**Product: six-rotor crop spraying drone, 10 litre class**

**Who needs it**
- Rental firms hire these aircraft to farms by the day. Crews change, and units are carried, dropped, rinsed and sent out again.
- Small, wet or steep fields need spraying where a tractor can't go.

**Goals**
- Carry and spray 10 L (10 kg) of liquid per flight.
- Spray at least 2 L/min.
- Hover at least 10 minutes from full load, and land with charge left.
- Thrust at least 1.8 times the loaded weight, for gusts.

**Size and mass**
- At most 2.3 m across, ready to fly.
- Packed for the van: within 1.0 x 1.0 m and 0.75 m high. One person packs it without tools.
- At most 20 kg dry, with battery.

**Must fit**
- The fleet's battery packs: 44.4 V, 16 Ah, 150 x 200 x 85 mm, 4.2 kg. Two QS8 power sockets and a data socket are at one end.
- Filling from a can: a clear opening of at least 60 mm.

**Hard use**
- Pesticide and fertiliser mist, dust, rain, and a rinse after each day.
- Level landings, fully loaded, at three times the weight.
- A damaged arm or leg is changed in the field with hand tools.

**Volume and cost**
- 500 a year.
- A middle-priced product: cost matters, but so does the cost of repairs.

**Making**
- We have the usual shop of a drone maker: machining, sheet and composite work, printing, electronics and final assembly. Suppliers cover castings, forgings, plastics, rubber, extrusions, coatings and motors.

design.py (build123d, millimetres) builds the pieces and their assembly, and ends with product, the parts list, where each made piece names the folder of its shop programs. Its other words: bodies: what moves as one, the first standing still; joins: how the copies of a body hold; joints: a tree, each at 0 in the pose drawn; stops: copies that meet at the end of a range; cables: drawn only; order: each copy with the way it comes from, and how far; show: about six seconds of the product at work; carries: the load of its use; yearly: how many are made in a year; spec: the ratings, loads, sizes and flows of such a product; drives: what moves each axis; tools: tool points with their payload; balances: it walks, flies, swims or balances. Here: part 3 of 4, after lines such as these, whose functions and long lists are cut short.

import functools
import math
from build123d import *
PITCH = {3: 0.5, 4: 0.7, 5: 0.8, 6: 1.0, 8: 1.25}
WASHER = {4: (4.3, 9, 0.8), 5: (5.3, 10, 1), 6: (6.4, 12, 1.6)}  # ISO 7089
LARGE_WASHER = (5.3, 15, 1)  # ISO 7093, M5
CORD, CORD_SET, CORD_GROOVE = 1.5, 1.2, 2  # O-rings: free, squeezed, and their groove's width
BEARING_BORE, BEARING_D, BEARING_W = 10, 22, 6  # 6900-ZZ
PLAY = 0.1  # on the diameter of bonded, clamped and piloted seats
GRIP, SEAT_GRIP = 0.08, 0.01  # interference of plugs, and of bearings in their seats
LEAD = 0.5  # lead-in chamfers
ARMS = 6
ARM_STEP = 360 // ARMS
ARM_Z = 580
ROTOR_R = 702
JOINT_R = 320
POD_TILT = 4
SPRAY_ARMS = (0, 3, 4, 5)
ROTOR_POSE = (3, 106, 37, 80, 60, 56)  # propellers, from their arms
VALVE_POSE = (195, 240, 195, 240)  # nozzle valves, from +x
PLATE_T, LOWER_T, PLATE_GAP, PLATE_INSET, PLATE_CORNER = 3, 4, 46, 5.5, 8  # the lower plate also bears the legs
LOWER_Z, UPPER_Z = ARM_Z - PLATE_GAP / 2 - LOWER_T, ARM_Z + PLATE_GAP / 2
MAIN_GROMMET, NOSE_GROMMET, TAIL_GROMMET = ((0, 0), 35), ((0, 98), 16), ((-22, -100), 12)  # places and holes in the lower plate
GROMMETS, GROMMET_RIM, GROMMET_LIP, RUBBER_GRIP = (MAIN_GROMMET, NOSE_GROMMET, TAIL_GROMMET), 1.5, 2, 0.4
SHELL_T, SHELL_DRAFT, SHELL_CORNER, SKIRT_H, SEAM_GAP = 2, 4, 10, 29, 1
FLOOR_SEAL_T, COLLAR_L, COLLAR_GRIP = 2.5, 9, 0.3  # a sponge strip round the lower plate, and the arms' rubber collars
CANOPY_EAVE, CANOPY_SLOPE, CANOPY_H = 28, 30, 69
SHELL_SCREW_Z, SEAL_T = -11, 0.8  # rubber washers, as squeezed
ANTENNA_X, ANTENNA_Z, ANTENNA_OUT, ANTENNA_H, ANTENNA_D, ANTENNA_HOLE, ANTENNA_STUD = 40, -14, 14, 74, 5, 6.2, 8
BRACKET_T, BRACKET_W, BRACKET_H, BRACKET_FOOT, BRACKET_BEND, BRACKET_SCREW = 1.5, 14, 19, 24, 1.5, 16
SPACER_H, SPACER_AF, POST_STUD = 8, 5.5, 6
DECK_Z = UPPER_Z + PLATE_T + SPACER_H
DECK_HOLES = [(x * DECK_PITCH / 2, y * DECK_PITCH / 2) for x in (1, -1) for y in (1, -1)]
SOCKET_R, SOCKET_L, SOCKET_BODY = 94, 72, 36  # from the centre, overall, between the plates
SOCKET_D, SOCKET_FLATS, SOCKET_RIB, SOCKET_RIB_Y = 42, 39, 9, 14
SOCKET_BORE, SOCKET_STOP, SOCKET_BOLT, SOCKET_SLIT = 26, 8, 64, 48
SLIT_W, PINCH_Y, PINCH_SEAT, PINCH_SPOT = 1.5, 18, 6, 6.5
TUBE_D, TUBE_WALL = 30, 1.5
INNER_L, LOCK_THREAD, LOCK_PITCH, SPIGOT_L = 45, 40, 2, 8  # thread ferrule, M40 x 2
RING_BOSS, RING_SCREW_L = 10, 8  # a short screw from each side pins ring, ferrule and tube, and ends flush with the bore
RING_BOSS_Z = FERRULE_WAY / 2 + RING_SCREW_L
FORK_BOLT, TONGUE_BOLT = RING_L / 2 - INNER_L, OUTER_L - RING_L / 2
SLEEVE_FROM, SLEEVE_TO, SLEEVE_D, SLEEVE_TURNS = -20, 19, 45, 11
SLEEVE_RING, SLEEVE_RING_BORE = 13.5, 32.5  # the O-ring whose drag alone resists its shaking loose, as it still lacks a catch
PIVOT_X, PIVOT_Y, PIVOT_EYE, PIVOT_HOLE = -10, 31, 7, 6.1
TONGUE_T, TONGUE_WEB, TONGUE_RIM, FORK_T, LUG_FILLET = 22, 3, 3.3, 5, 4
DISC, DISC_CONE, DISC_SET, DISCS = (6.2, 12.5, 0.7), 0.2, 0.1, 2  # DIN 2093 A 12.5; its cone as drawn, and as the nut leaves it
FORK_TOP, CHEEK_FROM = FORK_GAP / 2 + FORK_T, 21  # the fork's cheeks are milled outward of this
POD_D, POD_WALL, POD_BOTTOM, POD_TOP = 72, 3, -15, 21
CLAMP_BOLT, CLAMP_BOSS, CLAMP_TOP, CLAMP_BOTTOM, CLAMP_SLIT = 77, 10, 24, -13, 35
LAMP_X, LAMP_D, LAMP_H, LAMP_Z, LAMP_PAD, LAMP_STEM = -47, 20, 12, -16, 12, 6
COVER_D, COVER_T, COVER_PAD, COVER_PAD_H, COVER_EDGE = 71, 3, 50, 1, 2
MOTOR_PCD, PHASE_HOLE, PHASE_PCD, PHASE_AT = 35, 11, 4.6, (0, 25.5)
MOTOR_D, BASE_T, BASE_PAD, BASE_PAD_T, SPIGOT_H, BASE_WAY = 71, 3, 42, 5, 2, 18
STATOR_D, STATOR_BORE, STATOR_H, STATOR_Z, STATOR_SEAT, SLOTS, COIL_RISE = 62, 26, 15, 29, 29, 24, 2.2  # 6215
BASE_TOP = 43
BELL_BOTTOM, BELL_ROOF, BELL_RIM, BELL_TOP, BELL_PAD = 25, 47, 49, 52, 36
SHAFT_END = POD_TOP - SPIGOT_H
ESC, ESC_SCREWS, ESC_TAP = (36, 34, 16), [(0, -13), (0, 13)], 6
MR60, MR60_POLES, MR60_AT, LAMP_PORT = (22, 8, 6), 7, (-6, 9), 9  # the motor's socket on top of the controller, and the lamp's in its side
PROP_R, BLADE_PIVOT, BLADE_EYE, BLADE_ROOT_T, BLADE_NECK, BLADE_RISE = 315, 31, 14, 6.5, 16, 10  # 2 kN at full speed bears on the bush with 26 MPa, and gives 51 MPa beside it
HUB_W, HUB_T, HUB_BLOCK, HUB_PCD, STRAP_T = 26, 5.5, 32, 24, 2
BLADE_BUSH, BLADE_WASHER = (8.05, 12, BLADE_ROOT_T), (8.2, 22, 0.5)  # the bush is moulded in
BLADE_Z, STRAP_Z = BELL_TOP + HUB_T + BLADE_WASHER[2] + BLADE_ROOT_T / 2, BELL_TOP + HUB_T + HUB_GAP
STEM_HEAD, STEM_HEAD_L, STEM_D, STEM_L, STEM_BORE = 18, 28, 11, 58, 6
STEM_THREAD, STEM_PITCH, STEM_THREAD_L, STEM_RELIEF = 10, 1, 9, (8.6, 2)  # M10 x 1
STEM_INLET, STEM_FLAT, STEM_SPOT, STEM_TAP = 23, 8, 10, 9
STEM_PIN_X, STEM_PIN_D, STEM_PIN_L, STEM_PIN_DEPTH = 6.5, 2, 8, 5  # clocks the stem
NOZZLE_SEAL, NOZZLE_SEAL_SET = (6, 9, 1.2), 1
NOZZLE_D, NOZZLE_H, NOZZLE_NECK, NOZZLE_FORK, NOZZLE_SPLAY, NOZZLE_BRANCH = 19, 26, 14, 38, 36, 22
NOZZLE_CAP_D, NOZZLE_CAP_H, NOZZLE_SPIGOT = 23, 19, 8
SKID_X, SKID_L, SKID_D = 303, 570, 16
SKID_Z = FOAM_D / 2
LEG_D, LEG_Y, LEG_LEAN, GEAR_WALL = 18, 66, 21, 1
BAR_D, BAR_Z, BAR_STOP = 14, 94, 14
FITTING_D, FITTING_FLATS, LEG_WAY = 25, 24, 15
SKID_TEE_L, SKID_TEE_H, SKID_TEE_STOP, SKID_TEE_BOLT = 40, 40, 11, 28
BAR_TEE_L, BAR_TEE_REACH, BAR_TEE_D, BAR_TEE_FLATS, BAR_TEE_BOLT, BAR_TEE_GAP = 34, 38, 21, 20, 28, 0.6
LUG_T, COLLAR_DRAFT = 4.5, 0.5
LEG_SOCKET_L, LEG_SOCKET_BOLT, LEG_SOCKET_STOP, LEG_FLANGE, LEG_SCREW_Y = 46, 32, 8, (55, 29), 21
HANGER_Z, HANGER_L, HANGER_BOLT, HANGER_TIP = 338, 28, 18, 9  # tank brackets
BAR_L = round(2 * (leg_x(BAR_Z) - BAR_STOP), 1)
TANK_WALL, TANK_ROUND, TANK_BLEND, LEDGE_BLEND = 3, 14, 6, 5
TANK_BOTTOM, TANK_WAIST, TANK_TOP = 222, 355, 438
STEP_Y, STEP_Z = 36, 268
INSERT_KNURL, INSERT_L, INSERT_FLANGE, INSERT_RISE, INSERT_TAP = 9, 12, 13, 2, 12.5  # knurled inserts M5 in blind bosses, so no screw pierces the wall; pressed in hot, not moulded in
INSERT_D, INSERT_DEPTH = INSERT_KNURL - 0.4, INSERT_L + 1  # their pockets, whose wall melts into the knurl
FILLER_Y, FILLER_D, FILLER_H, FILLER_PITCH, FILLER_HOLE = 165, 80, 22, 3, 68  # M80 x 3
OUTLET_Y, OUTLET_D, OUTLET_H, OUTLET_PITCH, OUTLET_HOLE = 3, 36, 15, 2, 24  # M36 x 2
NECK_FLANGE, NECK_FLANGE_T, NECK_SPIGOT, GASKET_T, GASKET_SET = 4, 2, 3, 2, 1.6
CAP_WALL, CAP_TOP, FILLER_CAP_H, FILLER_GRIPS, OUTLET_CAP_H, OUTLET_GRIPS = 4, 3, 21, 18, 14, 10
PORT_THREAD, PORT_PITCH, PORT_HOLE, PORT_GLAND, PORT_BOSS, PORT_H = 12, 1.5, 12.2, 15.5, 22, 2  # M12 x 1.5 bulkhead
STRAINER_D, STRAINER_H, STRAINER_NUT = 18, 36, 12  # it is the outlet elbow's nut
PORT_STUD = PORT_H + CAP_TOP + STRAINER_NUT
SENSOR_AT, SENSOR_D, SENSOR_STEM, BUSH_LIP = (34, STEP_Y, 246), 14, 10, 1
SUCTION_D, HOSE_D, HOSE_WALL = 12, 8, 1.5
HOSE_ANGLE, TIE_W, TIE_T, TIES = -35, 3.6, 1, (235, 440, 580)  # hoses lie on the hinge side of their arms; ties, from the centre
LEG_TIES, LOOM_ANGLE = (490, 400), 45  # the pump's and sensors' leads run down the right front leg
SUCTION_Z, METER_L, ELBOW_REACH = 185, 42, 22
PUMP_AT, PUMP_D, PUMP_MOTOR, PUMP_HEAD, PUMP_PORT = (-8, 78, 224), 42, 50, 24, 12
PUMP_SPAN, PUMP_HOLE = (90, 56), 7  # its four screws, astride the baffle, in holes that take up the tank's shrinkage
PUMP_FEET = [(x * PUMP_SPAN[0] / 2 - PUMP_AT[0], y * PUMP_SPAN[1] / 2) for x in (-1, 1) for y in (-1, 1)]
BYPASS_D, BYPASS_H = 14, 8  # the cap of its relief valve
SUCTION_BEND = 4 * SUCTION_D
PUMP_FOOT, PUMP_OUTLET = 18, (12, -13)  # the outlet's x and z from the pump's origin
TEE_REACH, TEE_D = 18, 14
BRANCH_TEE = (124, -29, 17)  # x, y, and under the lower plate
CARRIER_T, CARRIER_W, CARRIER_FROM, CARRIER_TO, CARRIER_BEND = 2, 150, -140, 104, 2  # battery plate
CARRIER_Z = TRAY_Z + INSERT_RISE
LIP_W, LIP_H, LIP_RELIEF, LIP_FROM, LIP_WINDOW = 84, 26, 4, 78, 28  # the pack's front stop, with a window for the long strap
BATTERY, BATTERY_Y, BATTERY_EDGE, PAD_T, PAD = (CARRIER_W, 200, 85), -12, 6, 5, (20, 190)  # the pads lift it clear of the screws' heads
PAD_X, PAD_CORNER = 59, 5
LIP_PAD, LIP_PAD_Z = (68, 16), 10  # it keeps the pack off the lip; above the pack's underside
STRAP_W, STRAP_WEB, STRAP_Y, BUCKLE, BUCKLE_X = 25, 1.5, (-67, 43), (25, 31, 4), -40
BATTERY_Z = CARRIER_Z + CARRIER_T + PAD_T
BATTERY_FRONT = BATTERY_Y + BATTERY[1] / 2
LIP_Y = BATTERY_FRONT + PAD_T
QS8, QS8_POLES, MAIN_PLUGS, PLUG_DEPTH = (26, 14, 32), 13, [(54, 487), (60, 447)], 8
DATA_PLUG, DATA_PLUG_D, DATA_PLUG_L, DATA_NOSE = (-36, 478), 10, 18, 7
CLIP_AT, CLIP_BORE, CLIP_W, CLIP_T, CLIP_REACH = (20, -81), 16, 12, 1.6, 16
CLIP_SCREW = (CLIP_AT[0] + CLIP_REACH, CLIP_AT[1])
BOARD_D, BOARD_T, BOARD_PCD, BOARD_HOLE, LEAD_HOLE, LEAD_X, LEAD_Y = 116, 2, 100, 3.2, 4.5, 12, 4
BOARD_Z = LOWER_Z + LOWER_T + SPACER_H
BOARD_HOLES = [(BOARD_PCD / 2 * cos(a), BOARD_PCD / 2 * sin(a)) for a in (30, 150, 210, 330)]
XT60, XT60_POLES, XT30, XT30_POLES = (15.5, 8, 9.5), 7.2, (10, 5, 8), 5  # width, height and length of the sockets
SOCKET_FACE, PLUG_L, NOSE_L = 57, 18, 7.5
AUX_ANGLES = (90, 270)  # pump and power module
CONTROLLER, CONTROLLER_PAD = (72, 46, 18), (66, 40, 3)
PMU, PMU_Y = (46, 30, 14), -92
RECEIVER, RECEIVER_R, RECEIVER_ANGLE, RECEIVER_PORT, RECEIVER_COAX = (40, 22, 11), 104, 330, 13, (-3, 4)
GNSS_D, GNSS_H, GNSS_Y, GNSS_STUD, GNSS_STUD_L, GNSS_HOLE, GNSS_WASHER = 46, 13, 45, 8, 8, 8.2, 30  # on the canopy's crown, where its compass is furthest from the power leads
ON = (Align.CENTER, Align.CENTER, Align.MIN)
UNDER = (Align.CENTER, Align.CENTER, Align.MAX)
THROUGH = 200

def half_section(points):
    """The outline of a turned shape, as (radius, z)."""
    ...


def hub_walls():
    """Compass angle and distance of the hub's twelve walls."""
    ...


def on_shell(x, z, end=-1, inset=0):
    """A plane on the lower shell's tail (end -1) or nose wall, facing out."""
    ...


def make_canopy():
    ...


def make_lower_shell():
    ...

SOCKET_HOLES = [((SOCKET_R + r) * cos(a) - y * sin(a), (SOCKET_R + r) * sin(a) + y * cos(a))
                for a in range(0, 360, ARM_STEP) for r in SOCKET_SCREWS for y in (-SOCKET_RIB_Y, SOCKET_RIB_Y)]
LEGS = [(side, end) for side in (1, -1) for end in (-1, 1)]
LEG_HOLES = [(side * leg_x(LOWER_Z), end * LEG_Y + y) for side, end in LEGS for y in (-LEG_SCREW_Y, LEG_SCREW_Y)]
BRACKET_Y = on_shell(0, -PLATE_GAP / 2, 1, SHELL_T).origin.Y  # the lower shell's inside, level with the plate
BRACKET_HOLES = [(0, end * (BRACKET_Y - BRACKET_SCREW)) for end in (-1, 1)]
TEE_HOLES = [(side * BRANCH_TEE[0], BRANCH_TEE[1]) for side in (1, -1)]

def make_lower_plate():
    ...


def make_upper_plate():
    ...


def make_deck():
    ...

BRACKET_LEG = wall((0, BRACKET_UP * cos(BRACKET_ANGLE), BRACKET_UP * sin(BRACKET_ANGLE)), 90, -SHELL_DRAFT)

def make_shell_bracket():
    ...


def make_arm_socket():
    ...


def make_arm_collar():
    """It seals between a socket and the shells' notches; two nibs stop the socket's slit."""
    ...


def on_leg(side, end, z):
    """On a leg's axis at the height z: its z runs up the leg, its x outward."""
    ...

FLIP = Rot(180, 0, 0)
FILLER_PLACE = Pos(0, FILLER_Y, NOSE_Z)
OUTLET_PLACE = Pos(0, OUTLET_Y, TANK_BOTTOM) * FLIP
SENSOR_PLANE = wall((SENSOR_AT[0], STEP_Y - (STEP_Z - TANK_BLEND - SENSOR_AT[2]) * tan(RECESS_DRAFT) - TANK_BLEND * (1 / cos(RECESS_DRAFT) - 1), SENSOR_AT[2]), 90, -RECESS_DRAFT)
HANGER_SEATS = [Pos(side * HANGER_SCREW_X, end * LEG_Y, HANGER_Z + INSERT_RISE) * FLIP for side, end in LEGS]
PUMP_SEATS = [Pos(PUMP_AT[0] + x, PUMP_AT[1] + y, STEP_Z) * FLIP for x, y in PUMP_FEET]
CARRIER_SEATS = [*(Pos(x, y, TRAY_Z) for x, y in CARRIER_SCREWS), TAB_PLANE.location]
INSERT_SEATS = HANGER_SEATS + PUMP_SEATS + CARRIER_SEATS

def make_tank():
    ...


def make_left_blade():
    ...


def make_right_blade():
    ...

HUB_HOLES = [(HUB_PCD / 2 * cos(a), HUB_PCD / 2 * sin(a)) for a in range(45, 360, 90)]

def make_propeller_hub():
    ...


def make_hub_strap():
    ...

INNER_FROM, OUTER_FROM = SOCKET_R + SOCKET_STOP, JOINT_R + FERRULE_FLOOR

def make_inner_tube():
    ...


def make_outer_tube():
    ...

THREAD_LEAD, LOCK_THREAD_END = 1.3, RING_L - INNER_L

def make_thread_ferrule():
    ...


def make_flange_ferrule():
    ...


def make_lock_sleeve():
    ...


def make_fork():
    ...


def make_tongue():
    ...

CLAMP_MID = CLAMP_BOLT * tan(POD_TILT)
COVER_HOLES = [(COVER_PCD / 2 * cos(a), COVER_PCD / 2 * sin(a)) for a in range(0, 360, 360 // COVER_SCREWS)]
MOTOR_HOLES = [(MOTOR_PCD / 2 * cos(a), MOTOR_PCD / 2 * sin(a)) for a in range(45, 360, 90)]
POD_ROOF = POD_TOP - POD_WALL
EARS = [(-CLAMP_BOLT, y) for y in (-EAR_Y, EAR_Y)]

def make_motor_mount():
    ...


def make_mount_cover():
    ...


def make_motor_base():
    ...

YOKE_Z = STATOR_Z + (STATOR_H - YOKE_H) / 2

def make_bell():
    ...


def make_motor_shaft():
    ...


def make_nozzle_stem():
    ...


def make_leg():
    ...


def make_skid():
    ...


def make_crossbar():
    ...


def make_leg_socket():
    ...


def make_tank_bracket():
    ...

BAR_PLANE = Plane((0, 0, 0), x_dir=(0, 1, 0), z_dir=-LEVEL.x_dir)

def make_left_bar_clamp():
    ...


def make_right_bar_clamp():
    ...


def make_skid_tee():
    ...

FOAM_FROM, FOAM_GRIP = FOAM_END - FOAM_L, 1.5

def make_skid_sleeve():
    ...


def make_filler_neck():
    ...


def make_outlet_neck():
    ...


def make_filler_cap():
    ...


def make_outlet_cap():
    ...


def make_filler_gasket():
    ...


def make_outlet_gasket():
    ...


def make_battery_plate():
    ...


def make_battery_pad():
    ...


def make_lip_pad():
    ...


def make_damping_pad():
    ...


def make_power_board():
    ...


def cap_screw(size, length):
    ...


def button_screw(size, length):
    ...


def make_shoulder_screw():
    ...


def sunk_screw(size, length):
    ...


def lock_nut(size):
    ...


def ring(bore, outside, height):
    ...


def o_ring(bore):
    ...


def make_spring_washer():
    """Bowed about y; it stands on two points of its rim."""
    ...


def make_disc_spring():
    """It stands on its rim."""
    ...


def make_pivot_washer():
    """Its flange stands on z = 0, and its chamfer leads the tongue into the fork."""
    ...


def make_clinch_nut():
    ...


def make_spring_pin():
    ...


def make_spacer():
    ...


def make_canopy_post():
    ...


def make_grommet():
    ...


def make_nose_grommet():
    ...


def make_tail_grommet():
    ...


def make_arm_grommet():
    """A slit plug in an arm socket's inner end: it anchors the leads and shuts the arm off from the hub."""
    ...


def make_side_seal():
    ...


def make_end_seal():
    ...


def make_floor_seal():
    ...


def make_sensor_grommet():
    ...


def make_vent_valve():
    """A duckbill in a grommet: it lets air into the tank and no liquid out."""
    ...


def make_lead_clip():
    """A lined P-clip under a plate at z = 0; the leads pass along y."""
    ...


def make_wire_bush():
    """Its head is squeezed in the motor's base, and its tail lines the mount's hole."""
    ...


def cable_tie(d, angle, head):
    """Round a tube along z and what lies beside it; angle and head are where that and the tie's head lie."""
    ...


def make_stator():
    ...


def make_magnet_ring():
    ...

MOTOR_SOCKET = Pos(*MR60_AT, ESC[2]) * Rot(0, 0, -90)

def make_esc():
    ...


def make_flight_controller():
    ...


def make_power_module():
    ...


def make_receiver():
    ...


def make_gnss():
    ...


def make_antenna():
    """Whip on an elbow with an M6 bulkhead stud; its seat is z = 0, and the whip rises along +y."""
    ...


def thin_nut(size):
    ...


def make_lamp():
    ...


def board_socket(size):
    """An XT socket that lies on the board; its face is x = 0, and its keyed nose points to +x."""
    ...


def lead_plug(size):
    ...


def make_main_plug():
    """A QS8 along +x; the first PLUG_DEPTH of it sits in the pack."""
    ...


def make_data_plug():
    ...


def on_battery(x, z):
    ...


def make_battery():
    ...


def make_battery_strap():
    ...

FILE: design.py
def make_long_strap():
    """Round the pack's length and through the window of the plate's lip, against which it draws the pack; z = 0 is the pack's underside."""
    tail, heel, high = BATTERY_FRONT - BATTERY[1], LIP_Y + CARRIER_T, BATTERY[2] + STRAP_WEB
    with BuildPart() as strap:
        with BuildSketch(Plane.YZ):
            inside = Polygon((tail, 0), (heel, 0), (heel, LIP_H - CARRIER_T - PAD_T), (BATTERY_FRONT, high), (tail, high), align=None)
            offset(amount=STRAP_WEB)
            add(inside, mode=Mode.SUBTRACT)
        extrude(amount=STRAP_W / 2, both=True)
        with Locations(Plane((0, tail - STRAP_WEB, high / 2), x_dir=(0, 0, 1), z_dir=(0, -1, 0))):
            Box(*BUCKLE, align=ON)
    return strap.part


def make_insert():
    with BuildPart() as insert:
        Cylinder(INSERT_FLANGE / 2, INSERT_RISE, align=ON)
        Cylinder((INSERT_D + GRIP) / 2, INSERT_L, align=UNDER)  # without the knurl's crests, which lie in the tank's wall
        chamfer(insert.edges().sort_by(Axis.Z)[0], LEAD)
        with Locations((0, 0, INSERT_RISE)):
            Hole(5 / 2, INSERT_TAP)
    return insert.part


def make_level_sensor():
    with BuildPart() as sensor:
        Cylinder(SENSOR_D / 2 + 2, 5, align=ON)
        Cylinder(SENSOR_STEM / 2, 3 * TANK_WALL, align=UNDER)
        with Locations((0, 0, -3 * TANK_WALL)):
            Cone(1, SENSOR_STEM / 2, 5, align=UNDER)
    return sensor.part


def make_strainer():
    with BuildPart() as strainer:
        Cylinder(STRAINER_D / 2, STRAINER_H, align=ON)
        Cylinder(PORT_THREAD / 2, STRAINER_NUT, align=ON, mode=Mode.SUBTRACT)
        with Locations((0, 0, STRAINER_NUT)):
            Cylinder(STRAINER_D / 2 - 1, STRAINER_H - STRAINER_NUT - 1, align=ON, mode=Mode.SUBTRACT)
        with Locations([(0, 0, z) for z in range(STRAINER_NUT + 2, STRAINER_H - 2, 4)]):
            Box(STRAINER_D, STRAINER_D / 2, 1.5, mode=Mode.SUBTRACT)
    return strainer.part


def push_port(along, reach, hose):
    """One leg of a push-in fitting, from the origin."""
    with Locations(Plane((0, 0, 0), z_dir=along)):
        Cylinder(hose / 2 + 3, reach - 3, align=ON)
        Cylinder(hose / 2 + 1, reach, align=ON)
        with Locations((0, 0, reach)):
            Cylinder(hose / 2 + 3.5, 1.5, align=UNDER)


def push_bore(along, reach, hose):
    with Locations(Plane((0, 0, 0), z_dir=along)):
        Cylinder(hose / 2 - 1.5, reach, align=ON, mode=Mode.SUBTRACT)
        with Locations((0, 0, reach)):
            Cylinder(hose / 2, reach / 2, align=UNDER, mode=Mode.SUBTRACT)


def push_fitting(ways, reach, hose, stud=None):
    """A push-in elbow or tee with a leg each way; stud is (way, shoulder's reach, diameter, length) of a threaded or plain stem."""
    with BuildPart() as fitting:
        Box(hose + 7, hose + 7, hose + 7)
        chamfer(fitting.edges(), 2)
        for way in ways:
            push_port(way, reach, hose)
        if stud:
            way, shoulder, d, length = stud
            with Locations(Plane((0, 0, 0), z_dir=way)):
                Cylinder(hose / 2 + 3, shoulder, align=ON)
                Cylinder(d / 2, shoulder + length, align=ON)
                Cylinder(hose / 2 - 2, shoulder + length, align=ON, mode=Mode.SUBTRACT)
        Box(hose - 2, hose - 2, hose - 2, mode=Mode.SUBTRACT)
        for way in ways:
            push_bore(way, reach, hose)
    return fitting.part


OUTLET_CAP_Z = TANK_BOTTOM - OUTLET_H - GASKET_SET
ELBOW_NECK = OUTLET_CAP_Z - CAP_TOP - PORT_H - SUCTION_Z
TEE_Y = PUMP_AT[1] - PUMP_D / 2 - 2 - TEE_D


def make_outlet_elbow():
    return push_fitting([(-1, 0, 0)], ELBOW_REACH, SUCTION_D, ((0, 0, 1), ELBOW_NECK, PORT_THREAD, PORT_STUD))


def make_meter_elbow():
    return push_fitting([(1, 0, 0), (0, 1, 0)], ELBOW_REACH, SUCTION_D)


def make_pump_elbow():
    return push_fitting([(0, 1, 0)], ELBOW_REACH, SUCTION_D, ((-1, 0, 0), ELBOW_REACH, SUCTION_D + GRIP, PUMP_PORT))


def make_pump_tee():
    return push_fitting([(1, 0, 0), (-1, 0, 0)], TEE_REACH, HOSE_D, ((0, 1, 0), TEE_D, HOSE_D + GRIP, HOSE_D))


def make_branch_tee():
    body = push_fitting([(1, 0, 0), (0, -1, 0), (0, 0, -1)], TEE_REACH, HOSE_D)
    with BuildPart() as tee:
        add(body)
        with Locations((0, 0, BRANCH_TEE[2])):
            Cylinder(4.5, BRANCH_TEE[2] - HOSE_D / 2, align=UNDER)
            Hole(3 / 2, HOSE_D)
    return tee.part


def make_flow_meter():
    along = (0, 90, 0)
    with BuildPart() as meter:
        Cylinder((SUCTION_D + GRIP) / 2, METER_L + ELBOW_REACH, rotation=along)
        Cylinder(SUCTION_D * 3 / 4, METER_L, rotation=along)
        Cylinder(SUCTION_D + 1, 2 * SUCTION_D, rotation=(90, 0, 0))
        Cylinder(SUCTION_D / 2 - 2, THROUGH, rotation=along, mode=Mode.SUBTRACT)
    return meter.part


def make_pump():
    """Motor toward -x, diaphragm head toward +x with its relief valve below, and a foot above."""
    foot, head = STEP_Z - INSERT_RISE - PUMP_AT[2], PUMP_D + 4
    with BuildPart() as pump:
        with Locations(Plane.YZ.location):
            Cylinder(PUMP_D / 2, PUMP_MOTOR, align=UNDER)
            fillet(pump.edges().sort_by(Axis.X)[0], 4)
        with BuildSketch(Plane.YZ):
            RectangleRounded(head, head, 6)
        extrude(amount=PUMP_HEAD)
        with Locations(Plane.YZ.offset(PUMP_HEAD).location):
            Cylinder(SUCTION_D / 2 + 3, PUMP_PORT, align=ON)
            with GridLocations(head - 11, head - 11, 2, 2):
                Cylinder(2.75, 2, align=ON)
        with Locations((PUMP_HEAD / 2, 0, -head / 2)):
            Cylinder(BYPASS_D / 2, BYPASS_H, align=UNDER)
        with BuildSketch(Plane.XY.offset(foot)) as plate:
            with Locations((-PUMP_AT[0], 0)):
                RectangleRounded(PUMP_SPAN[0] + INSERT_FLANGE, PUMP_SPAN[1] + INSERT_FLANGE, INSERT_FLANGE / 2)
        extrude(plate.sketch, -3)
        with Locations((0, 0, foot)):
            Box(2 * PUMP_FOOT, PUMP_D / 2, foot, align=UNDER)
        with Locations([(x, y, foot) for x, y in PUMP_FEET]):
            Hole(PUMP_HOLE / 2, 3)
        with Locations(Plane.YZ.offset(PUMP_HEAD + PUMP_PORT).location):
            Hole(SUCTION_D / 2, PUMP_PORT)
        with Locations(Plane((PUMP_OUTLET[0], -head / 2, PUMP_OUTLET[1]), z_dir=(0, -1, 0))):
            Hole(HOSE_D / 2, HOSE_D)
        with Locations(Plane.YZ.location):
            add(revolve(half_section(pump_rotor_outline(PLAY / 2, 1)), Axis.Z, mode=Mode.PRIVATE), mode=Mode.SUBTRACT)
    return pump.part


SUCTION_FROM = Vector(-2 * ELBOW_REACH - METER_L, OUTLET_Y + ELBOW_REACH, SUCTION_Z)
PUMP_ELBOW_AT = Vector(PUMP_AT) + Vector(PUMP_HEAD + PUMP_PORT + ELBOW_REACH, 0, 0)
SUCTION_TO = PUMP_ELBOW_AT + Vector(0, ELBOW_REACH, 0)


def make_suction_hose():
    """From the meter's elbow in two easy bends round the pump into the elbow on its inlet."""
    seated, bow = Vector(0, ELBOW_REACH / 2, 0), SUCTION_TO.Y + 2 + SUCTION_BEND
    with BuildPart() as hose:
        with BuildLine() as way:
            FilletPolyline(SUCTION_FROM - seated, *((end.X, bow, end.Z) for end in (SUCTION_FROM, SUCTION_TO)), SUCTION_TO - seated, radius=SUCTION_BEND)
        with BuildSketch(Plane(SUCTION_FROM - seated, z_dir=(0, 1, 0))) as section:
            Circle((SUCTION_D + GRIP) / 2)
            Circle(SUCTION_D / 2 - HOSE_WALL, mode=Mode.SUBTRACT)
        sweep(section.sketch, way.line)
    return hose.part


def pump_rotor_outline(play=0, gap=0):
    shaft, drum, end = 2.5 + play, PUMP_D / 2 - 5 + gap, 3 - PUMP_MOTOR
    return [(0, end - play), (shaft, end - play), (shaft, end + 6 - gap), (drum, end + 6 - gap), (drum, gap - 12), (shaft, gap - 12), (shaft, -gap), (5 + 2 * gap, -gap), (5 + 2 * gap, 6 + gap), (0, 6 + gap)]


def make_pump_rotor():
    with BuildPart() as rotor:
        with Locations(Plane.YZ.location):
            add(revolve(half_section(pump_rotor_outline()), Axis.Z, mode=Mode.PRIVATE))
    return rotor.part


def make_stem_fitting():
    with BuildPart() as fitting:
        Cylinder(5 / 2, STEM_FLAT - STEM_BORE / 2, align=UNDER)
        Cylinder(4, 3, align=ON)
        with Locations((0, 0, 3)):
            push_port((0, 0, 1), TEE_REACH, HOSE_D)
            push_bore((0, 0, 1), TEE_REACH, HOSE_D)
        Hole(1.5, THROUGH)
    return fitting.part


def nozzle_outlet(side):
    """On the end of a nozzle body's branch, facing out."""
    return Pos(0, 0, -NOZZLE_FORK) * Rot(180 + side * NOZZLE_SPLAY, 0, 0) * Pos(0, 0, NOZZLE_BRANCH)


def make_nozzle_body():
    """Twin outlets that splay along y, and the anti-drip valve toward +x."""
    valve = Plane((0, 0, -NOZZLE_H * 0.6), z_dir=(1, 0, 0))
    with BuildPart() as body:
        Cylinder(NOZZLE_D / 2, NOZZLE_H, align=UNDER)
        Cylinder(NOZZLE_NECK / 2 + 1, NOZZLE_FORK + 4, align=UNDER)
        with Locations(valve):
            Cylinder(NOZZLE_D / 2 - 1, NOZZLE_D, align=ON)
            with Locations((0, 0, NOZZLE_D * 0.7)):
                Cylinder(NOZZLE_CAP_D / 2, NOZZLE_D / 2, align=ON)
        chamfer(body.edges().sort_by(Axis.X)[-1], 2)
        with Locations([nozzle_outlet(side) for side in (-1, 1)]):
            Cylinder(NOZZLE_NECK / 2, NOZZLE_BRANCH, align=UNDER)
            Cylinder(PORT_THREAD / 2, NOZZLE_SPIGOT, align=ON)
            Hole(2, NOZZLE_BRANCH + 1)
        Hole(STEM_BORE / 2, NOZZLE_FORK + 1)
        Hole(STEM_THREAD / 2, STEM_THREAD_L + NOZZLE_SEAL_SET)
    return body.part


def make_nozzle_cap():
    rim = NOZZLE_CAP_D / 2
    with BuildPart() as cap:
        revolve(half_section([(PORT_THREAD / 2, 0), (rim - 2, 0), (rim - 1, 1), (rim - 1, NOZZLE_CAP_H * 0.6), (rim / 2, NOZZLE_CAP_H - 3), (rim / 3, NOZZLE_CAP_H),
                              (0.6, NOZZLE_CAP_H), (2, NOZZLE_SPIGOT), (PORT_THREAD / 2, NOZZLE_SPIGOT)]), Axis.Z)
        with Locations((0, 0, 1)), PolarLocations(rim - 1.5, 8):
            Cylinder(1.5, NOZZLE_CAP_H / 2, align=ON)
    return cap.part


# ================================================================ places
ALONG_X, ALONG_Y = Rot(0, 90, 0), Rot(-90, 0, 0)
ARM = [Rot(0, 0, k * ARM_STEP) * Pos(0, 0, ARM_Z) for k in range(ARMS)]
JOINT = [arm * Pos(JOINT_R, 0, 0) for arm in ARM]
POD = [arm * Pos(ROTOR_R, 0, 0) * Rot(0, -POD_TILT, 0) for arm in ARM]
ROTOR = [pod * Rot(0, 0, turn) for pod, turn in zip(POD, ROTOR_POSE)]
BLADE = [rotor * Rot(0, 0, half) * Pos(BLADE_PIVOT, 0, BLADE_Z) for rotor in ROTOR for half in (0, 180)]
STEM = [POD[k] * Pos(0, 0, POD_BOTTOM - COVER_T) for k in SPRAY_ARMS]
NOZZLE = [stem * Pos(0, 0, -STEM_L) * Rot(0, 0, turn - k * ARM_STEP) for stem, turn, k in zip(STEM, VALVE_POSE, SPRAY_ARMS)]
BAR_TEE = [on_leg(side, end, BAR_Z) for side, end in LEGS]
SKID_TEE = [on_leg(side, end, SKID_Z) for side, end in LEGS]
HANGER = [on_leg(side, end, HANGER_Z) for side, end in LEGS]
LEG_SOCKET = [on_leg(side, end, LOWER_Z) for side, end in LEGS]
HUB = Pos(0, 0, ARM_Z)
SHELL_SCREW = [HUB * on_shell(0, SHELL_SCREW_Z, end).location for end in (-1, 1)]
ANTENNA = [HUB * on_shell(side * ANTENNA_X, ANTENNA_Z).location for side in (-1, 1)]
ARM_SOCKETS = [Rot(0, 0, k * ARM_STEP) * Pos(SOCKET_FACE, 0, BOARD_Z + BOARD_T) for k in range(ARMS)]
AUX_SOCKETS = [Rot(0, 0, a) * Pos(SOCKET_FACE, 0, BOARD_Z + BOARD_T) for a in AUX_ANGLES]
FILLER_CAP = FILLER_PLACE * Pos(0, 0, FILLER_H + GASKET_SET)
OUTLET_CAP = OUTLET_PLACE * Pos(0, 0, OUTLET_H + GASKET_SET)
OUTLET_ELBOW = Pos(0, OUTLET_Y, SUCTION_Z)
METER = OUTLET_ELBOW * Pos(-ELBOW_REACH - METER_L / 2, 0, 0)
METER_ELBOW = METER * Pos(-ELBOW_REACH - METER_L / 2, 0, 0)
SENSOR = SENSOR_PLANE.location * Pos(0, 0, GROMMET_LIP)
PUMP = Pos(PUMP_AT)
PUMP_TEE = Pos(PUMP_AT[0] + PUMP_OUTLET[0], TEE_Y, PUMP_AT[2] + PUMP_OUTLET[1])
BRANCH = [Pos(x, y, LOWER_Z - BRANCH_TEE[2]) * Rot(0, 0, 0 if x > 0 else -90) for x, y in TEE_HOLES]
PLATE_TOP = UPPER_Z + PLATE_T
CONTROLLER_PLACE = Pos(0, 0, DECK_Z + PLATE_T + CONTROLLER_PAD[2])
PMU_PLACE = Pos(0, PMU_Y, PLATE_TOP)
RECEIVER_PLACE = Rot(0, 0, RECEIVER_ANGLE + 90) * Pos(0, -RECEIVER_R, PLATE_TOP)
BRACKET = [Rot(0, 0, a) * Pos(0, BRACKET_Y, LOWER_Z + LOWER_T) for a in (180, 0)]
CLINCH = [p * q for p in BRACKET for q in (Pos(0, -BRACKET_SCREW, BRACKET_T), BRACKET_LEG.offset(-BRACKET_T).location * FLIP)]
CANOPY_SCREW = [Pos(x, y, ARM_Z + CANOPY_H) for x, y in DECK_HOLES]
GNSS_PLACE = Pos(0, GNSS_Y, ARM_Z + CANOPY_H)
SEAM = HUB * Pos(0, 0, SEAM_GAP / 2)

COLLAR = [arm * Pos(far - (SHELL_T + COLLAR_L) / 2, 0, 0) * ALONG_X for arm, (_, far) in zip(ARM, hub_walls()[::2])]
ESC_PLACE = Pos(0, 0, POD_BOTTOM + COVER_PAD_H)
PUMP_ELBOW = Pos(PUMP_ELBOW_AT)
BOTH_WAYS = (Location(), FLIP)
DISC_SEATS = [-FORK_TOP + DISC_SET - n * DISC[2] for n in range(DISCS)]


def facing(place, point, way):
    """A fastener's place at a point of another place, with its z along way."""
    return place * Plane(point, z_dir=way).location


def gear_bolts(sign):
    """The heads (sign 1) or nuts (-1) of the gear's long cross bolts: five on each leg."""
    half, places = FITTING_FLATS / 2, []
    for (side, end), socket, hanger, bar, skid in zip(LEGS, LEG_SOCKET, HANGER, BAR_TEE, SKID_TEE):
        out = sign * side * end
        places += [facing(place, (0, out * half, z), (0, out, 0)) for place, z in ((socket, -LEG_SOCKET_BOLT), (hanger, -HANGER_BOLT), (bar, 0))]
        places += [facing(skid, (sign * half, 0, z), (sign, 0, 0)) for z in (SKID_TEE_BOLT, 0)]
    return places


def bar_bolts(sign):
    return [facing(tee, BAR_PLANE.z_dir * BAR_TEE_BOLT + Vector(0, sign * side * end * BAR_TEE_FLATS / 2, 0), (0, sign * side * end, 0)) for tee, (side, end) in zip(BAR_TEE, LEGS)]


def at_holes(holes, z, turn=Location()):
    return [Pos(x, y, z) * turn for x, y in holes]


if __name__ == "__main__":
    socket, inner_tube, outer_tube, mount = make_arm_socket(), make_inner_tube(), make_outer_tube(), make_motor_mount()
    thread_ferrule, flange_ferrule, sleeve, fork, tongue = make_thread_ferrule(), make_flange_ferrule(), make_lock_sleeve(), make_fork(), make_tongue()
    cover, base, bell, shaft, stator, magnets, esc, lamp = make_mount_cover(), make_motor_base(), make_bell(), make_motor_shaft(), make_stator(), make_magnet_ring(), make_esc(), make_lamp()
    hub, strap, left_blade, right_blade, blade_screw = make_propeller_hub(), make_hub_strap(), make_left_blade(), make_right_blade(), make_shoulder_screw()
    stem, stem_screw, stem_fitting, nozzle, nozzle_cap = make_nozzle_stem(), sunk_screw(4, 12), make_stem_fitting(), make_nozzle_body(), make_nozzle_cap()
    leg, skid, crossbar, foam = make_leg(), make_skid(), make_crossbar(), make_skid_sleeve()
    leg_socket, hanger, left_clamp, right_clamp, skid_tee = make_leg_socket(), make_tank_bracket(), make_left_bar_clamp(), make_right_bar_clamp(), make_skid_tee()
    wire_bush, hose_tie, loom_tie = make_wire_bush(), cable_tie(TUBE_D, HOSE_ANGLE, 90), cable_tie(LEG_D, LOOM_ANGLE, -LOOM_ANGLE)
    sleeve_ring, clinch_nut, spring_pin, spring_washer, main_plug = o_ring(SLEEVE_RING_BORE), make_clinch_nut(), make_spring_pin(), make_spring_washer(), make_main_plug()
    bracket, spacer, post, antenna, antenna_nut = make_shell_bracket(), make_spacer(), make_canopy_post(), make_antenna(), thin_nut(6)
    collar, arm_grommet, side_seal, end_seal = make_arm_collar(), make_arm_grommet(), make_side_seal(), make_end_seal()
    pivot_washer, disc_spring, motor_plug = make_pivot_washer(), make_disc_spring(), lead_plug(MR60)
    insert, pad, battery_strap, branch_tee = make_insert(), make_battery_pad(), make_battery_strap(), make_branch_tee()
    arm_jack, arm_plug, aux_jack, aux_plug = board_socket(XT60), lead_plug(XT60), board_socket(XT30), lead_plug(XT30)
    inner_ring, outer_ring, washer = ring(BEARING_BORE, 13.8, BEARING_W), ring(14.4, BEARING_D, BEARING_W), ring(*WASHER[6])
    bearing_levels = (SHAFT_END, BASE_TOP - BEARING_W)
    assembly = Compound(children=[
        Pos(0, 0, LOWER_Z) * make_lower_plate(),  # Lower plate-1
        Pos(0, 0, UPPER_Z) * make_upper_plate(),  # Upper plate-1
        Pos(0, 0, DECK_Z) * make_deck(),  # Deck-1
        HUB * make_canopy(),  # Canopy-1
        HUB * make_lower_shell(),  # Lower shell-1
        *[p * bracket for p in BRACKET],  # Shell bracket
        *[p * clinch_nut for p in CLINCH],  # Bracket nut
        *[p * button_screw(3, 8) for p in at_holes(BRACKET_HOLES, LOWER_Z, FLIP)],  # Bracket screw
        *[p * ring(3, 7, SEAL_T) for p in SHELL_SCREW],  # Shell washer
        *[p * Pos(0, 0, SEAL_T) * button_screw(3, 6) for p in SHELL_SCREW],  # Shell screw
        *[p * ring(6, 10, SEAL_T) for p in ANTENNA],  # Antenna washer
        *[p * Pos(0, 0, SEAL_T) * antenna for p in ANTENNA],  # Antenna
        *[p * Pos(0, 0, -SHELL_T) * FLIP * antenna_nut for p in ANTENNA],  # Antenna nut
        Pos(*MAIN_GROMMET[0], LOWER_Z) * make_grommet(),  # Grommet-1
        Pos(*NOSE_GROMMET[0], LOWER_Z) * make_nose_grommet(),  # Nose grommet-1
        Pos(*TAIL_GROMMET[0], LOWER_Z) * make_tail_grommet(),  # Tail grommet-1
        Pos(0, 0, LOWER_Z) * make_floor_seal(),  # Floor seal-1
        *[SEAM * Rot(0, 0, a) * turn * side_seal for a in (0, 180) for turn in BOTH_WAYS],  # Side seal
        *[SEAM * Rot(0, 0, a) * end_seal for a in (0, 180)],  # End seal
        *[p * collar for p in COLLAR],  # Arm collar
        *[arm * Plane.YZ.offset(SOCKET_R).location * arm_grommet for arm in ARM],  # Arm grommet
        *[arm * Pos(SOCKET_R, 0, 0) * ALONG_X * socket for arm in ARM],  # Arm socket
        *[p * cap_screw(4, 10) for p in at_holes(SOCKET_HOLES, LOWER_Z, FLIP)],  # Lower screw
        *[p * cap_screw(4, 10) for p in at_holes(SOCKET_HOLES, PLATE_TOP)],  # Upper screw
        Pos(0, 0, BOARD_Z) * make_power_board(),  # Power board-1
        *[p * spacer for p in at_holes(BOARD_HOLES, BOARD_Z - SPACER_H)],  # Board spacer
        *[p * button_screw(3, 8) for p in at_holes(BOARD_HOLES, LOWER_Z, FLIP)],  # Spacer screw
        *[p * button_screw(3, 5) for p in at_holes(BOARD_HOLES, BOARD_Z + BOARD_T)],  # Board screw
        *[p * arm_jack for p in ARM_SOCKETS],  # Arm power socket
        *[p * arm_plug for p in ARM_SOCKETS],  # Arm power plug
        *[p * aux_jack for p in AUX_SOCKETS],  # Small power socket
        *[p * aux_plug for p in AUX_SOCKETS],  # Small power plug
        *[p * spacer for p in at_holes(DECK_HOLES, PLATE_TOP)],  # Deck spacer
        *[p * button_screw(3, 6) for p in at_holes(DECK_HOLES, UPPER_Z, FLIP)],  # Deck screw
        *[p * post for p in at_holes(DECK_HOLES, DECK_Z + PLATE_T)],  # Canopy post
        *[p * ring(3, 7, SEAL_T) for p in CANOPY_SCREW],  # Canopy washer
        *[p * Pos(0, 0, SEAL_T) * button_screw(3, 8) for p in CANOPY_SCREW],  # Canopy screw
        Pos(0, 0, DECK_Z + PLATE_T) * make_damping_pad(),  # Damping pad-1
        CONTROLLER_PLACE * make_flight_controller(),  # Flight controller-1
        PMU_PLACE * make_power_module(),  # Power module-1
        RECEIVER_PLACE * make_receiver(),  # Receiver-1
        GNSS_PLACE * ring(GNSS_STUD, GNSS_WASHER, SEAL_T),  # Satellite washer-1
        GNSS_PLACE * Pos(0, 0, SEAL_T) * make_gnss(),  # Satellite receiver-1
        GNSS_PLACE * Pos(0, 0, -SHELL_T) * FLIP * thin_nut(GNSS_STUD),  # Satellite nut-1

        *[arm * Pos(INNER_FROM, 0, 0) * ALONG_X * inner_tube for arm in ARM],  # Inner tube
        *[arm * Pos(SOCKET_R + SOCKET_BOLT, 0, SOCKET_FLATS / 2) * button_screw(4, 45) for arm in ARM],  # Root bolt
        *[arm * Pos(SOCKET_R + SOCKET_BOLT, 0, -SOCKET_FLATS / 2) * FLIP * lock_nut(4) for arm in ARM],  # Root nut
        *[arm * Pos(SOCKET_R + SOCKET_BOLT, y, PINCH_SEAT) * cap_screw(3, 12) for arm in ARM for y in (-PINCH_Y, PINCH_Y)],  # Root pinch screw
        *[p * ALONG_X * thread_ferrule for p in JOINT],  # Thread ferrule
        *[p * fork for p in JOINT],  # Fork
        *[p * turn * Pos(FORK_BOLT, 0, RING_BOSS_Z) * button_screw(4, RING_SCREW_L) for p in JOINT for turn in BOTH_WAYS],  # Fork bolt
        *[p * Pos(PIVOT_X, PIVOT_Y, FORK_TOP) * button_screw(6, 45) for p in JOINT],  # Pivot bolt
        *[p * Pos(PIVOT_X, PIVOT_Y, z) * FLIP * disc_spring for p in JOINT for z in DISC_SEATS],  # Pivot spring
        *[p * Pos(PIVOT_X, PIVOT_Y, DISC_SEATS[-1] - DISC[2] - DISC_CONE) * FLIP * lock_nut(6) for p in JOINT],  # Pivot nut
        *[p * Pos(PIVOT_X, PIVOT_Y, 0) * turn * Pos(0, 0, TONGUE_T / 2) * pivot_washer for p in JOINT for turn in BOTH_WAYS],  # Pivot washer
        *[p * ALONG_X * flange_ferrule for p in JOINT],  # Flange ferrule
        *[p * ALONG_X * sleeve for p in JOINT],  # Lock sleeve
        *[p * ALONG_X * Pos(0, 0, SLEEVE_RING) * sleeve_ring for p in JOINT],  # Sleeve ring
        *[p * tongue for p in JOINT],  # Tongue
        *[p * turn * Pos(TONGUE_BOLT, 0, RING_BOSS_Z) * button_screw(4, RING_SCREW_L) for p in JOINT for turn in BOTH_WAYS],  # Tongue bolt
        *[arm * Pos(OUTER_FROM, 0, 0) * ALONG_X * outer_tube for arm in ARM],  # Outer tube

        *[p * mount for p in POD],  # Motor mount
        *[p * Pos(-CLAMP_BOLT, 0, CLAMP_TOP) * button_screw(4, 45) for p in POD],  # Mount bolt
        *[p * Pos(-CLAMP_BOLT, 0, CLAMP_BOTTOM) * FLIP * lock_nut(4) for p in POD],  # Mount nut
        *[p * q * cap_screw(3, 12) for p in POD for q in at_holes(EARS, CLAMP_MID + PINCH_SEAT)],  # Mount pinch screw
        *[p * Pos(LAMP_X, 0, LAMP_Z) * FLIP * lamp for p in POD],  # Position light
        *[p * Pos(0, 0, POD_BOTTOM) * cover for p in POD],  # Mount cover
        *[p * q * button_screw(3, 8) for p in POD for q in at_holes(COVER_HOLES, POD_BOTTOM - COVER_T, FLIP)],  # Cover screw
        *[p * ESC_PLACE * esc for p in POD],  # Speed controller
        *[p * ESC_PLACE * MOTOR_SOCKET * motor_plug for p in POD],  # Motor plug
        *[p * q * button_screw(3, 8) for p in POD for q in at_holes(ESC_SCREWS, POD_BOTTOM - COVER_T, FLIP)],  # Controller screw
        *[p * base for p in POD],  # Motor base
        *[p * q * cap_screw(4, 8) for p in POD for q in at_holes(MOTOR_HOLES, POD_ROOF, FLIP)],  # Motor screw
        *[p * Pos(*PHASE_AT, POD_TOP + BASE_T) * wire_bush for p in POD],  # Wire bush
        *[p * Pos(0, 0, STATOR_Z) * stator for p in POD],  # Stator
        *[p * Pos(0, 0, z) * outer_ring for p in POD for z in bearing_levels],  # Bearing outer ring
        *[p * Pos(0, 0, z) * inner_ring for p in ROTOR for z in bearing_levels],  # Bearing inner ring
        *[p * shaft for p in ROTOR],  # Motor shaft
        *[p * Pos(0, 0, SHAFT_END) * FLIP * washer for p in ROTOR],  # Shaft washer
        *[p * Pos(0, 0, SHAFT_END - WASHER[6][2]) * FLIP * button_screw(6, 10) for p in ROTOR],  # Shaft screw
        *[p * bell for p in ROTOR],  # Bell
        *[p * Pos(0, 0, YOKE_Z) * magnets for p in ROTOR],  # Magnet ring
        *[p * Pos(0, 0, BELL_TOP) * hub for p in ROTOR],  # Propeller hub
        *[p * Pos(0, 0, STRAP_Z) * strap for p in ROTOR],  # Hub strap
        *[p * q * button_screw(3, 20) for p in ROTOR for q in at_holes(HUB_HOLES, STRAP_Z + STRAP_T)],  # Hub screw
        *[p * Pos(0, 0, STRAP_Z + STRAP_T - BLADE_Z) * blade_screw for p in BLADE],  # Blade screw
        *[p * Pos(0, 0, z) * ring(*BLADE_WASHER) for p in BLADE for z in (-BLADE_ROOT_T / 2 - BLADE_WASHER[2], BLADE_ROOT_T / 2)],  # Blade washer
        *[p * Pos(0, 0, BLADE_ROOT_T / 2 + BLADE_WASHER[2]) * spring_washer for p in BLADE],  # Blade spring washer
        *[p * Pos(0, 0, -BLADE_ROOT_T / 2) * ring(*BLADE_BUSH) for p in BLADE],  # Blade bush
        *[p * right_blade for n, p in enumerate(BLADE) if n // 2 % 2 == 0],  # Right blade
        *[p * left_blade for n, p in enumerate(BLADE) if n // 2 % 2 == 1],  # Left blade

        *[p * stem for p in STEM],  # Nozzle stem
        *[p * Pos(0, 0, COVER_T + COVER_PAD_H) * stem_screw for p in STEM],  # Stem screw
        *[p * Pos(STEM_PIN_X, 0, -STEM_PIN_DEPTH) * spring_pin for p in STEM],  # Stem pin
        *[facing(p, (-STEM_FLAT, 0, -STEM_INLET), (-1, 0, 0)) * stem_fitting for p in STEM],  # Stem fitting
        *[p * nozzle for p in NOZZLE],  # Nozzle body
        *[p * Pos(0, 0, -STEM_THREAD_L - NOZZLE_SEAL_SET) * ring(*NOZZLE_SEAL) for p in NOZZLE],  # Nozzle seal
        *[p * nozzle_outlet(side) * nozzle_cap for p in NOZZLE for side in (-1, 1)],  # Nozzle cap
        *[ARM[k] * Plane.YZ.offset(r).location * hose_tie for k in SPRAY_ARMS for r in TIES],  # Cable tie
        *[on_leg(1, 1, z) * loom_tie for z in LEG_TIES],  # Leg cable tie

        *[p * leg_socket for p in LEG_SOCKET],  # Leg socket
        *[p * cap_screw(4, 16) for p in at_holes(LEG_HOLES, LOWER_Z + LOWER_T)],  # Leg screw
        *[p * ring(*WASHER[4]) for p in at_holes(LEG_HOLES, LOWER_Z - LUG_T, FLIP)],  # Leg washer
        *[p * lock_nut(4) for p in at_holes(LEG_HOLES, LOWER_Z - LUG_T - WASHER[4][2], FLIP)],  # Leg nut
        *[p * Pos(0, 0, SKID_TEE_STOP) * leg for p in SKID_TEE],  # Leg
        *[p * hanger for p in HANGER],  # Tank bracket
        *[p * left_clamp for p in BAR_TEE],  # Left bar clamp
        *[p * right_clamp for p in BAR_TEE],  # Right bar clamp
        *[p * skid_tee for p in SKID_TEE],  # Skid tee
        *[p * Pos(0, -SKID_L / 2, 0) * ALONG_Y * skid for p in (on_leg(side, 0, SKID_Z) for side in (1, -1))],  # Skid
        *[Pos(side * SKID_X, end * FOAM_FROM, SKID_Z) * Rot(-90 * end, 0, 0) * foam for side, end in LEGS],  # Skid sleeve
        *[Pos(-BAR_L / 2, end * LEG_Y, BAR_Z) * ALONG_X * crossbar for end in (-1, 1)],  # Crossbar
        *[p * button_screw(3, 30) for p in gear_bolts(1)],  # Gear bolt
        *[p * lock_nut(3) for p in gear_bolts(-1)],  # Gear nut
        *[p * button_screw(3, 25) for p in bar_bolts(1)],  # Bar bolt
        *[p * lock_nut(3) for p in bar_bolts(-1)],  # Bar nut

        Location() * make_tank(),  # Tank-1
        *[p * insert for p in INSERT_SEATS],  # Tank insert
        *[p * Pos(0, 0, INSERT_RISE + LUG_T) * button_screw(5, 16) for p in HANGER_SEATS],  # Tank screw
        FILLER_PLACE * make_filler_neck(),  # Filler neck-1
        OUTLET_PLACE * make_outlet_neck(),  # Outlet neck-1
        FILLER_CAP * make_filler_cap(),  # Filler cap-1
        FILLER_CAP * FLIP * make_filler_gasket(),  # Filler gasket-1
        FILLER_CAP * make_vent_valve(),  # Vent valve-1
        OUTLET_CAP * make_outlet_cap(),  # Outlet cap-1
        OUTLET_CAP * FLIP * make_outlet_gasket(),  # Outlet gasket-1
        OUTLET_CAP * FLIP * make_strainer(),  # Strainer-1
        OUTLET_CAP * Pos(0, 0, CAP_TOP + PORT_H - CORD_SET / 2) * o_ring(PORT_THREAD),  # Outlet ring-1
        SENSOR_PLANE.location * Pos(0, 0, -TANK_WALL) * make_sensor_grommet(),  # Sensor grommet-1
        SENSOR * make_level_sensor(),  # Level sensor-1
        OUTLET_ELBOW * make_outlet_elbow(),  # Outlet elbow-1
        METER * make_flow_meter(),  # Flow meter-1
        METER_ELBOW * make_meter_elbow(),  # Meter elbow-1
        PUMP * make_pump(),  # Pump-1
        PUMP * make_pump_rotor(),  # Pump rotor-1
        *[p * Pos(0, 0, INSERT_RISE + 3) * ring(*WASHER[5]) for p in PUMP_SEATS],  # Pump washer
        *[p * Pos(0, 0, INSERT_RISE + 3 + WASHER[5][2]) * button_screw(5, 12) for p in PUMP_SEATS],  # Pump screw
        PUMP_ELBOW * make_pump_elbow(),  # Pump elbow-1
        Location() * make_suction_hose(),  # Suction hose-1
        PUMP_TEE * make_pump_tee(),  # Pump tee-1
        *[p * branch_tee for p in BRANCH],  # Branch tee
        *[p * button_screw(3, 10) for p in at_holes(TEE_HOLES, LOWER_Z + LOWER_T)],  # Tee screw

        Pos(0, 0, CARRIER_Z) * make_battery_plate(),  # Battery plate-1
        *[p * Pos(0, 0, INSERT_RISE + CARRIER_T) * ring(*LARGE_WASHER) for p in CARRIER_SEATS[:-1]],  # Plate washer
        *[p * Pos(0, 0, INSERT_RISE + CARRIER_T + LARGE_WASHER[2]) * button_screw(5, 12) for p in CARRIER_SEATS[:-1]],  # Plate screw
        CARRIER_SEATS[-1] * Pos(0, 0, INSERT_RISE + CARRIER_T) * button_screw(5, 12),  # Plate screw-5
        *[Pos(side * PAD_X, BATTERY_Y, CARRIER_Z + CARRIER_T) * pad for side in (-1, 1)],  # Battery pad
        Pos(0, LIP_Y, BATTERY_Z + LIP_PAD_Z) * Plane.XZ.location * make_lip_pad(),  # Lip pad-1
        Pos(0, BATTERY_Y, BATTERY_Z) * make_battery(),  # Battery-1
        *[Pos(0, y, CARRIER_Z) * battery_strap for y in STRAP_Y],  # Battery strap
        Pos(0, 0, BATTERY_Z) * make_long_strap(),  # Long strap-1
        *[on_battery(*at) * main_plug for at in MAIN_PLUGS],  # Main plug
        on_battery(*DATA_PLUG) * make_data_plug(),  # Data plug-1
        Pos(*CLIP_AT, LOWER_Z) * make_lead_clip(),  # Lead clip-1
        Pos(*CLIP_SCREW, LOWER_Z - CLIP_T) * FLIP * button_screw(4, 12),  # Clip screw-1
        Pos(*CLIP_SCREW, LOWER_Z + LOWER_T) * lock_nut(4),  # Clip nut-1
    ])


# ================================================================ product
X, Y, Z = (1, 0, 0), (0, 1, 0), (0, 0, 1)
MINUS_X, MINUS_Y, DOWN = (-1, 0, 0), (0, -1, 0), (0, 0, -1)
WORLD = Location()


def spot(place, point=(0, 0, 0)):
    return [round(v, 3) for v in (place * Pos(*point)).position]


def aim(place, way):
    return [round(v, 5) for v in ((place * Pos(*way)).position - place.position).normalized()]


def copies(piece, k=0, count=1):
    """The k-th set of count copies of a piece."""
    return [f"{piece}-{k * count + i + 1}" for i in range(count)]


def copy(piece, k=0):
    return f"{piece}-{k + 1}"


def blade_copy(n):
    return copy("Left blade" if n // 2 % 2 else "Right blade", n // 4 * 2 + n % 2)


def made(name, material, finish, **more):
    return {name: {"folder": name.lower().replace(" ", "_"), "material": material, "finish": finish, **more}}


def bought(name, what, finish="stainless steel", **more):
    return {name: {"bought": what, "finish": finish, **more}}


def thread(d, start, end, male=False, pitch=None):
    return {"male": male, "d": d, "pitch": pitch or PITCH[d], "from": list(start), "to": list(end)}


def on_z(d, z0, z1, male=False, pitch=None):
    return thread(d, (0, 0, z0), (0, 0, z1), male, pitch)


ALUMINIUM, HARD_ALLOY, DIE_CAST, NYLON, LAMINATE = "aluminium 6061-T6", "aluminium 7075-T6", "aluminium A380", "PA6-GF30", "phenolic laminate"
BLACK, NATURAL, ANODISED, DARK_STEEL, YELLOW = "black plastic", "#f1f1ec plastic", "black anodised", "blackened steel", "#e3d44a plastic"
MOTOR_KIT = "frameless outrunner motor kit 6215, 150 rpm/V, 24 slots in 0.2 mm electrical steel, 28 poles of N42SH, 12S, 48 A peak, 14 AWG silicone leads"
PUMP_UNIT = "brushless motor with driver and diaphragm pump head (wetted parts PP and EPDM), 44 V 60 W, 5 L/min, built-in relief valve to the inlet at 4 bar, push-in ports"

pieces = {
    **made("Lower plate", LAMINATE, BLACK), **made("Upper plate", LAMINATE, BLACK), **made("Deck", LAMINATE, BLACK),
    **made("Canopy", "ASA", "white plastic"), **made("Lower shell", "ASA", "white plastic"), **made("Shell bracket", "aluminium 5052-H32", ANODISED),
    **made("Arm socket", ALUMINIUM, ANODISED), **made("Power board", "FR4", "#1d6b3a plastic"), **made("Damping pad", "foam", "black foam"),
    **made("Arm collar", "rubber EPDM", "black rubber"),
    **made("Inner tube", HARD_ALLOY, ANODISED), **made("Outer tube", HARD_ALLOY, ANODISED), **made("Flange ferrule", ALUMINIUM, ANODISED),
    **made("Thread ferrule", ALUMINIUM, ANODISED, threads=[on_z(LOCK_THREAD, -SPIGOT_L, LOCK_THREAD_END, True, LOCK_PITCH)]),
    **made("Lock sleeve", ALUMINIUM, ANODISED, threads=[on_z(LOCK_THREAD, SLEEVE_FROM, -SPIGOT_L, False, LOCK_PITCH)]),  # it and both ferrules are hard anodised, threads too
    **made("Fork", DIE_CAST, "black paint"), **made("Tongue", DIE_CAST, "black paint"),
    **made("Motor mount", DIE_CAST, "black paint"), **made("Mount cover", ALUMINIUM, ANODISED), **made("Motor base", ALUMINIUM, ANODISED),
    **made("Bell", ALUMINIUM, ANODISED), **made("Motor shaft", "stainless steel 303", "stainless steel"),
    **made("Propeller hub", HARD_ALLOY, ANODISED), **made("Hub strap", HARD_ALLOY, ANODISED),
    **made("Right blade", NYLON, BLACK), **made("Left blade", NYLON, BLACK),
    **made("Nozzle stem", "stainless steel 303", "stainless steel"),
    **made("Leg", HARD_ALLOY, ANODISED), **made("Skid", HARD_ALLOY, ANODISED), **made("Crossbar", HARD_ALLOY, ANODISED), **made("Skid sleeve", "foam", "black foam"),
    **made("Leg socket", NYLON, BLACK), **made("Tank bracket", NYLON, BLACK), **made("Skid tee", NYLON, BLACK),
    **made("Left bar clamp", NYLON, BLACK), **made("Right bar clamp", NYLON, BLACK),
    **made("Tank", "HDPE", NATURAL),
    **made("Filler neck", "HDPE", NATURAL, threads=[on_z(FILLER_D, FILLER_H, NECK_FLANGE_T + 2 * FILLER_PITCH, True, FILLER_PITCH)]),
    **made("Outlet neck", "HDPE", NATURAL, threads=[on_z(OUTLET_D, OUTLET_H, NECK_FLANGE_T + 2 * OUTLET_PITCH, True, OUTLET_PITCH)]),
    **made("Filler cap", "acetal (POM)", BLACK, threads=[on_z(FILLER_D, -FILLER_CAP_H, -2 * FILLER_PITCH, False, FILLER_PITCH)]),
    **made("Outlet cap", "acetal (POM)", "white plastic", threads=[on_z(OUTLET_D, -OUTLET_CAP_H, -2 * OUTLET_PITCH, False, OUTLET_PITCH)]),
    **made("Filler gasket", "rubber EPDM", "black rubber"), **made("Outlet gasket", "rubber EPDM", "black rubber"),
    **made("Battery plate", "aluminium 5052-H32", ANODISED), **made("Battery pad", "foam", "black foam"), **made("Lip pad", "foam", "black foam"),

    **bought("Stator", MOTOR_KIT, "copper", material="copper", grams=225), **bought("Magnet ring", MOTOR_KIT, "steel", material="steel", grams=70),
    **bought("Bearing outer ring", "BEARING 6900"), **bought("Bearing inner ring", "BEARING 6900"),
    **bought("Speed controller", "potted sensorless speed controller on an aluminium base, 12S to 14S, 80 A, with an MR60 motor socket and a 12 V lamp socket", BLACK, grams=55,
             threads=[thread(3, (x, y, 0), (x, y, ESC_TAP)) for x, y in ESC_SCREWS]),
    **bought("Motor plug", "MR60 three-pole plug, 60 A", YELLOW, grams=5),
    **bought("Position light", "LED position light 12 V 1 W, M6 stem, lead with plug", "#cfeee0 plastic", grams=5, threads=[on_z(LAMP_STEM, 0, -LAMP_STEM - 1, True)]),
    **bought("Stem fitting", "push-in fitting M5 with captive seal, 8 mm hose", grams=7, threads=[on_z(5, 0, STEM_BORE / 2 - STEM_FLAT, True)]),
    **bought("Nozzle body", "twin nozzle body with anti-drip valve, M10 x 1", BLACK, material="acetal (POM)", grams=26,
             threads=[on_z(STEM_THREAD, 0, -STEM_THREAD_L - NOZZLE_SEAL_SET, False, STEM_PITCH),
                      *(thread(PORT_THREAD, spot(nozzle_outlet(side), (0, 0, NOZZLE_SPIGOT)), spot(nozzle_outlet(side)), True, PORT_PITCH) for side in (-1, 1))]),
    **bought("Nozzle cap", "nozzle cap with cone tip, screen and seal, 0.3 L/min at 3 bar", YELLOW, material="acetal (POM)", grams=6, threads=[on_z(PORT_THREAD, 0, NOZZLE_SPIGOT, False, PORT_PITCH)]),
    **bought("Pump", PUMP_UNIT, BLACK, grams=250), **bought("Pump rotor", PUMP_UNIT, "steel", grams=80),
    **bought("Flow meter", "turbine flow meter 5 V, 0.3 to 6 L/min, 12 mm stems", "white plastic", grams=30),
    **bought("Level sensor", "optical level sensor 5 V, 10 mm stem", BLACK, grams=8), **bought("Sensor grommet", "sealing grommet 14 x 9", "black rubber", material="rubber EPDM"),
    **bought("Suction hose", "polyurethane hose 12 x 9", "clear", material="TPU", tube=SUCTION_D),

    **{name: {"bought": "cable tie 3.6 x 150", "finish": BLACK, "material": "PA6", "flexible": True} for name in ("Cable tie", "Leg cable tie")},
    **bought("Lead clip", "rubber-lined P-clip 16 x 12, M4", "black rubber", material="stainless steel 304", grams=6),
    **bought("Vent valve", "EPDM duckbill vent valve for 6 mm holes in 3 mm panels", "black rubber", material="rubber EPDM"),
    **bought("Nozzle seal", "EPDM washer 6 x 9 x 1.2", "black rubber", material="rubber EPDM"),
    **bought("Outlet ring", "ORING 12x1.5", "black rubber", material="rubber EPDM"), **bought("Sleeve ring", "ORING 32.5x1.5", "black rubber", material="rubber EPDM"),
    **bought("Stem pin", "slotted spring pin 2 x 8, ISO 8752", material="stainless spring steel 301"), **bought("Bracket nut", "CLINCH M3"),
    **bought("Wire bush", "silicone seal insert for an 11 mm hole and three 3.5 mm wires", "black rubber", material="silicone"),
    **bought("Strainer", "suction strainer 18 x 36, 50 mesh, M12 x 1.5", material="stainless steel 304", grams=16, threads=[on_z(PORT_THREAD, 0, STRAINER_NUT, False, PORT_PITCH)]),
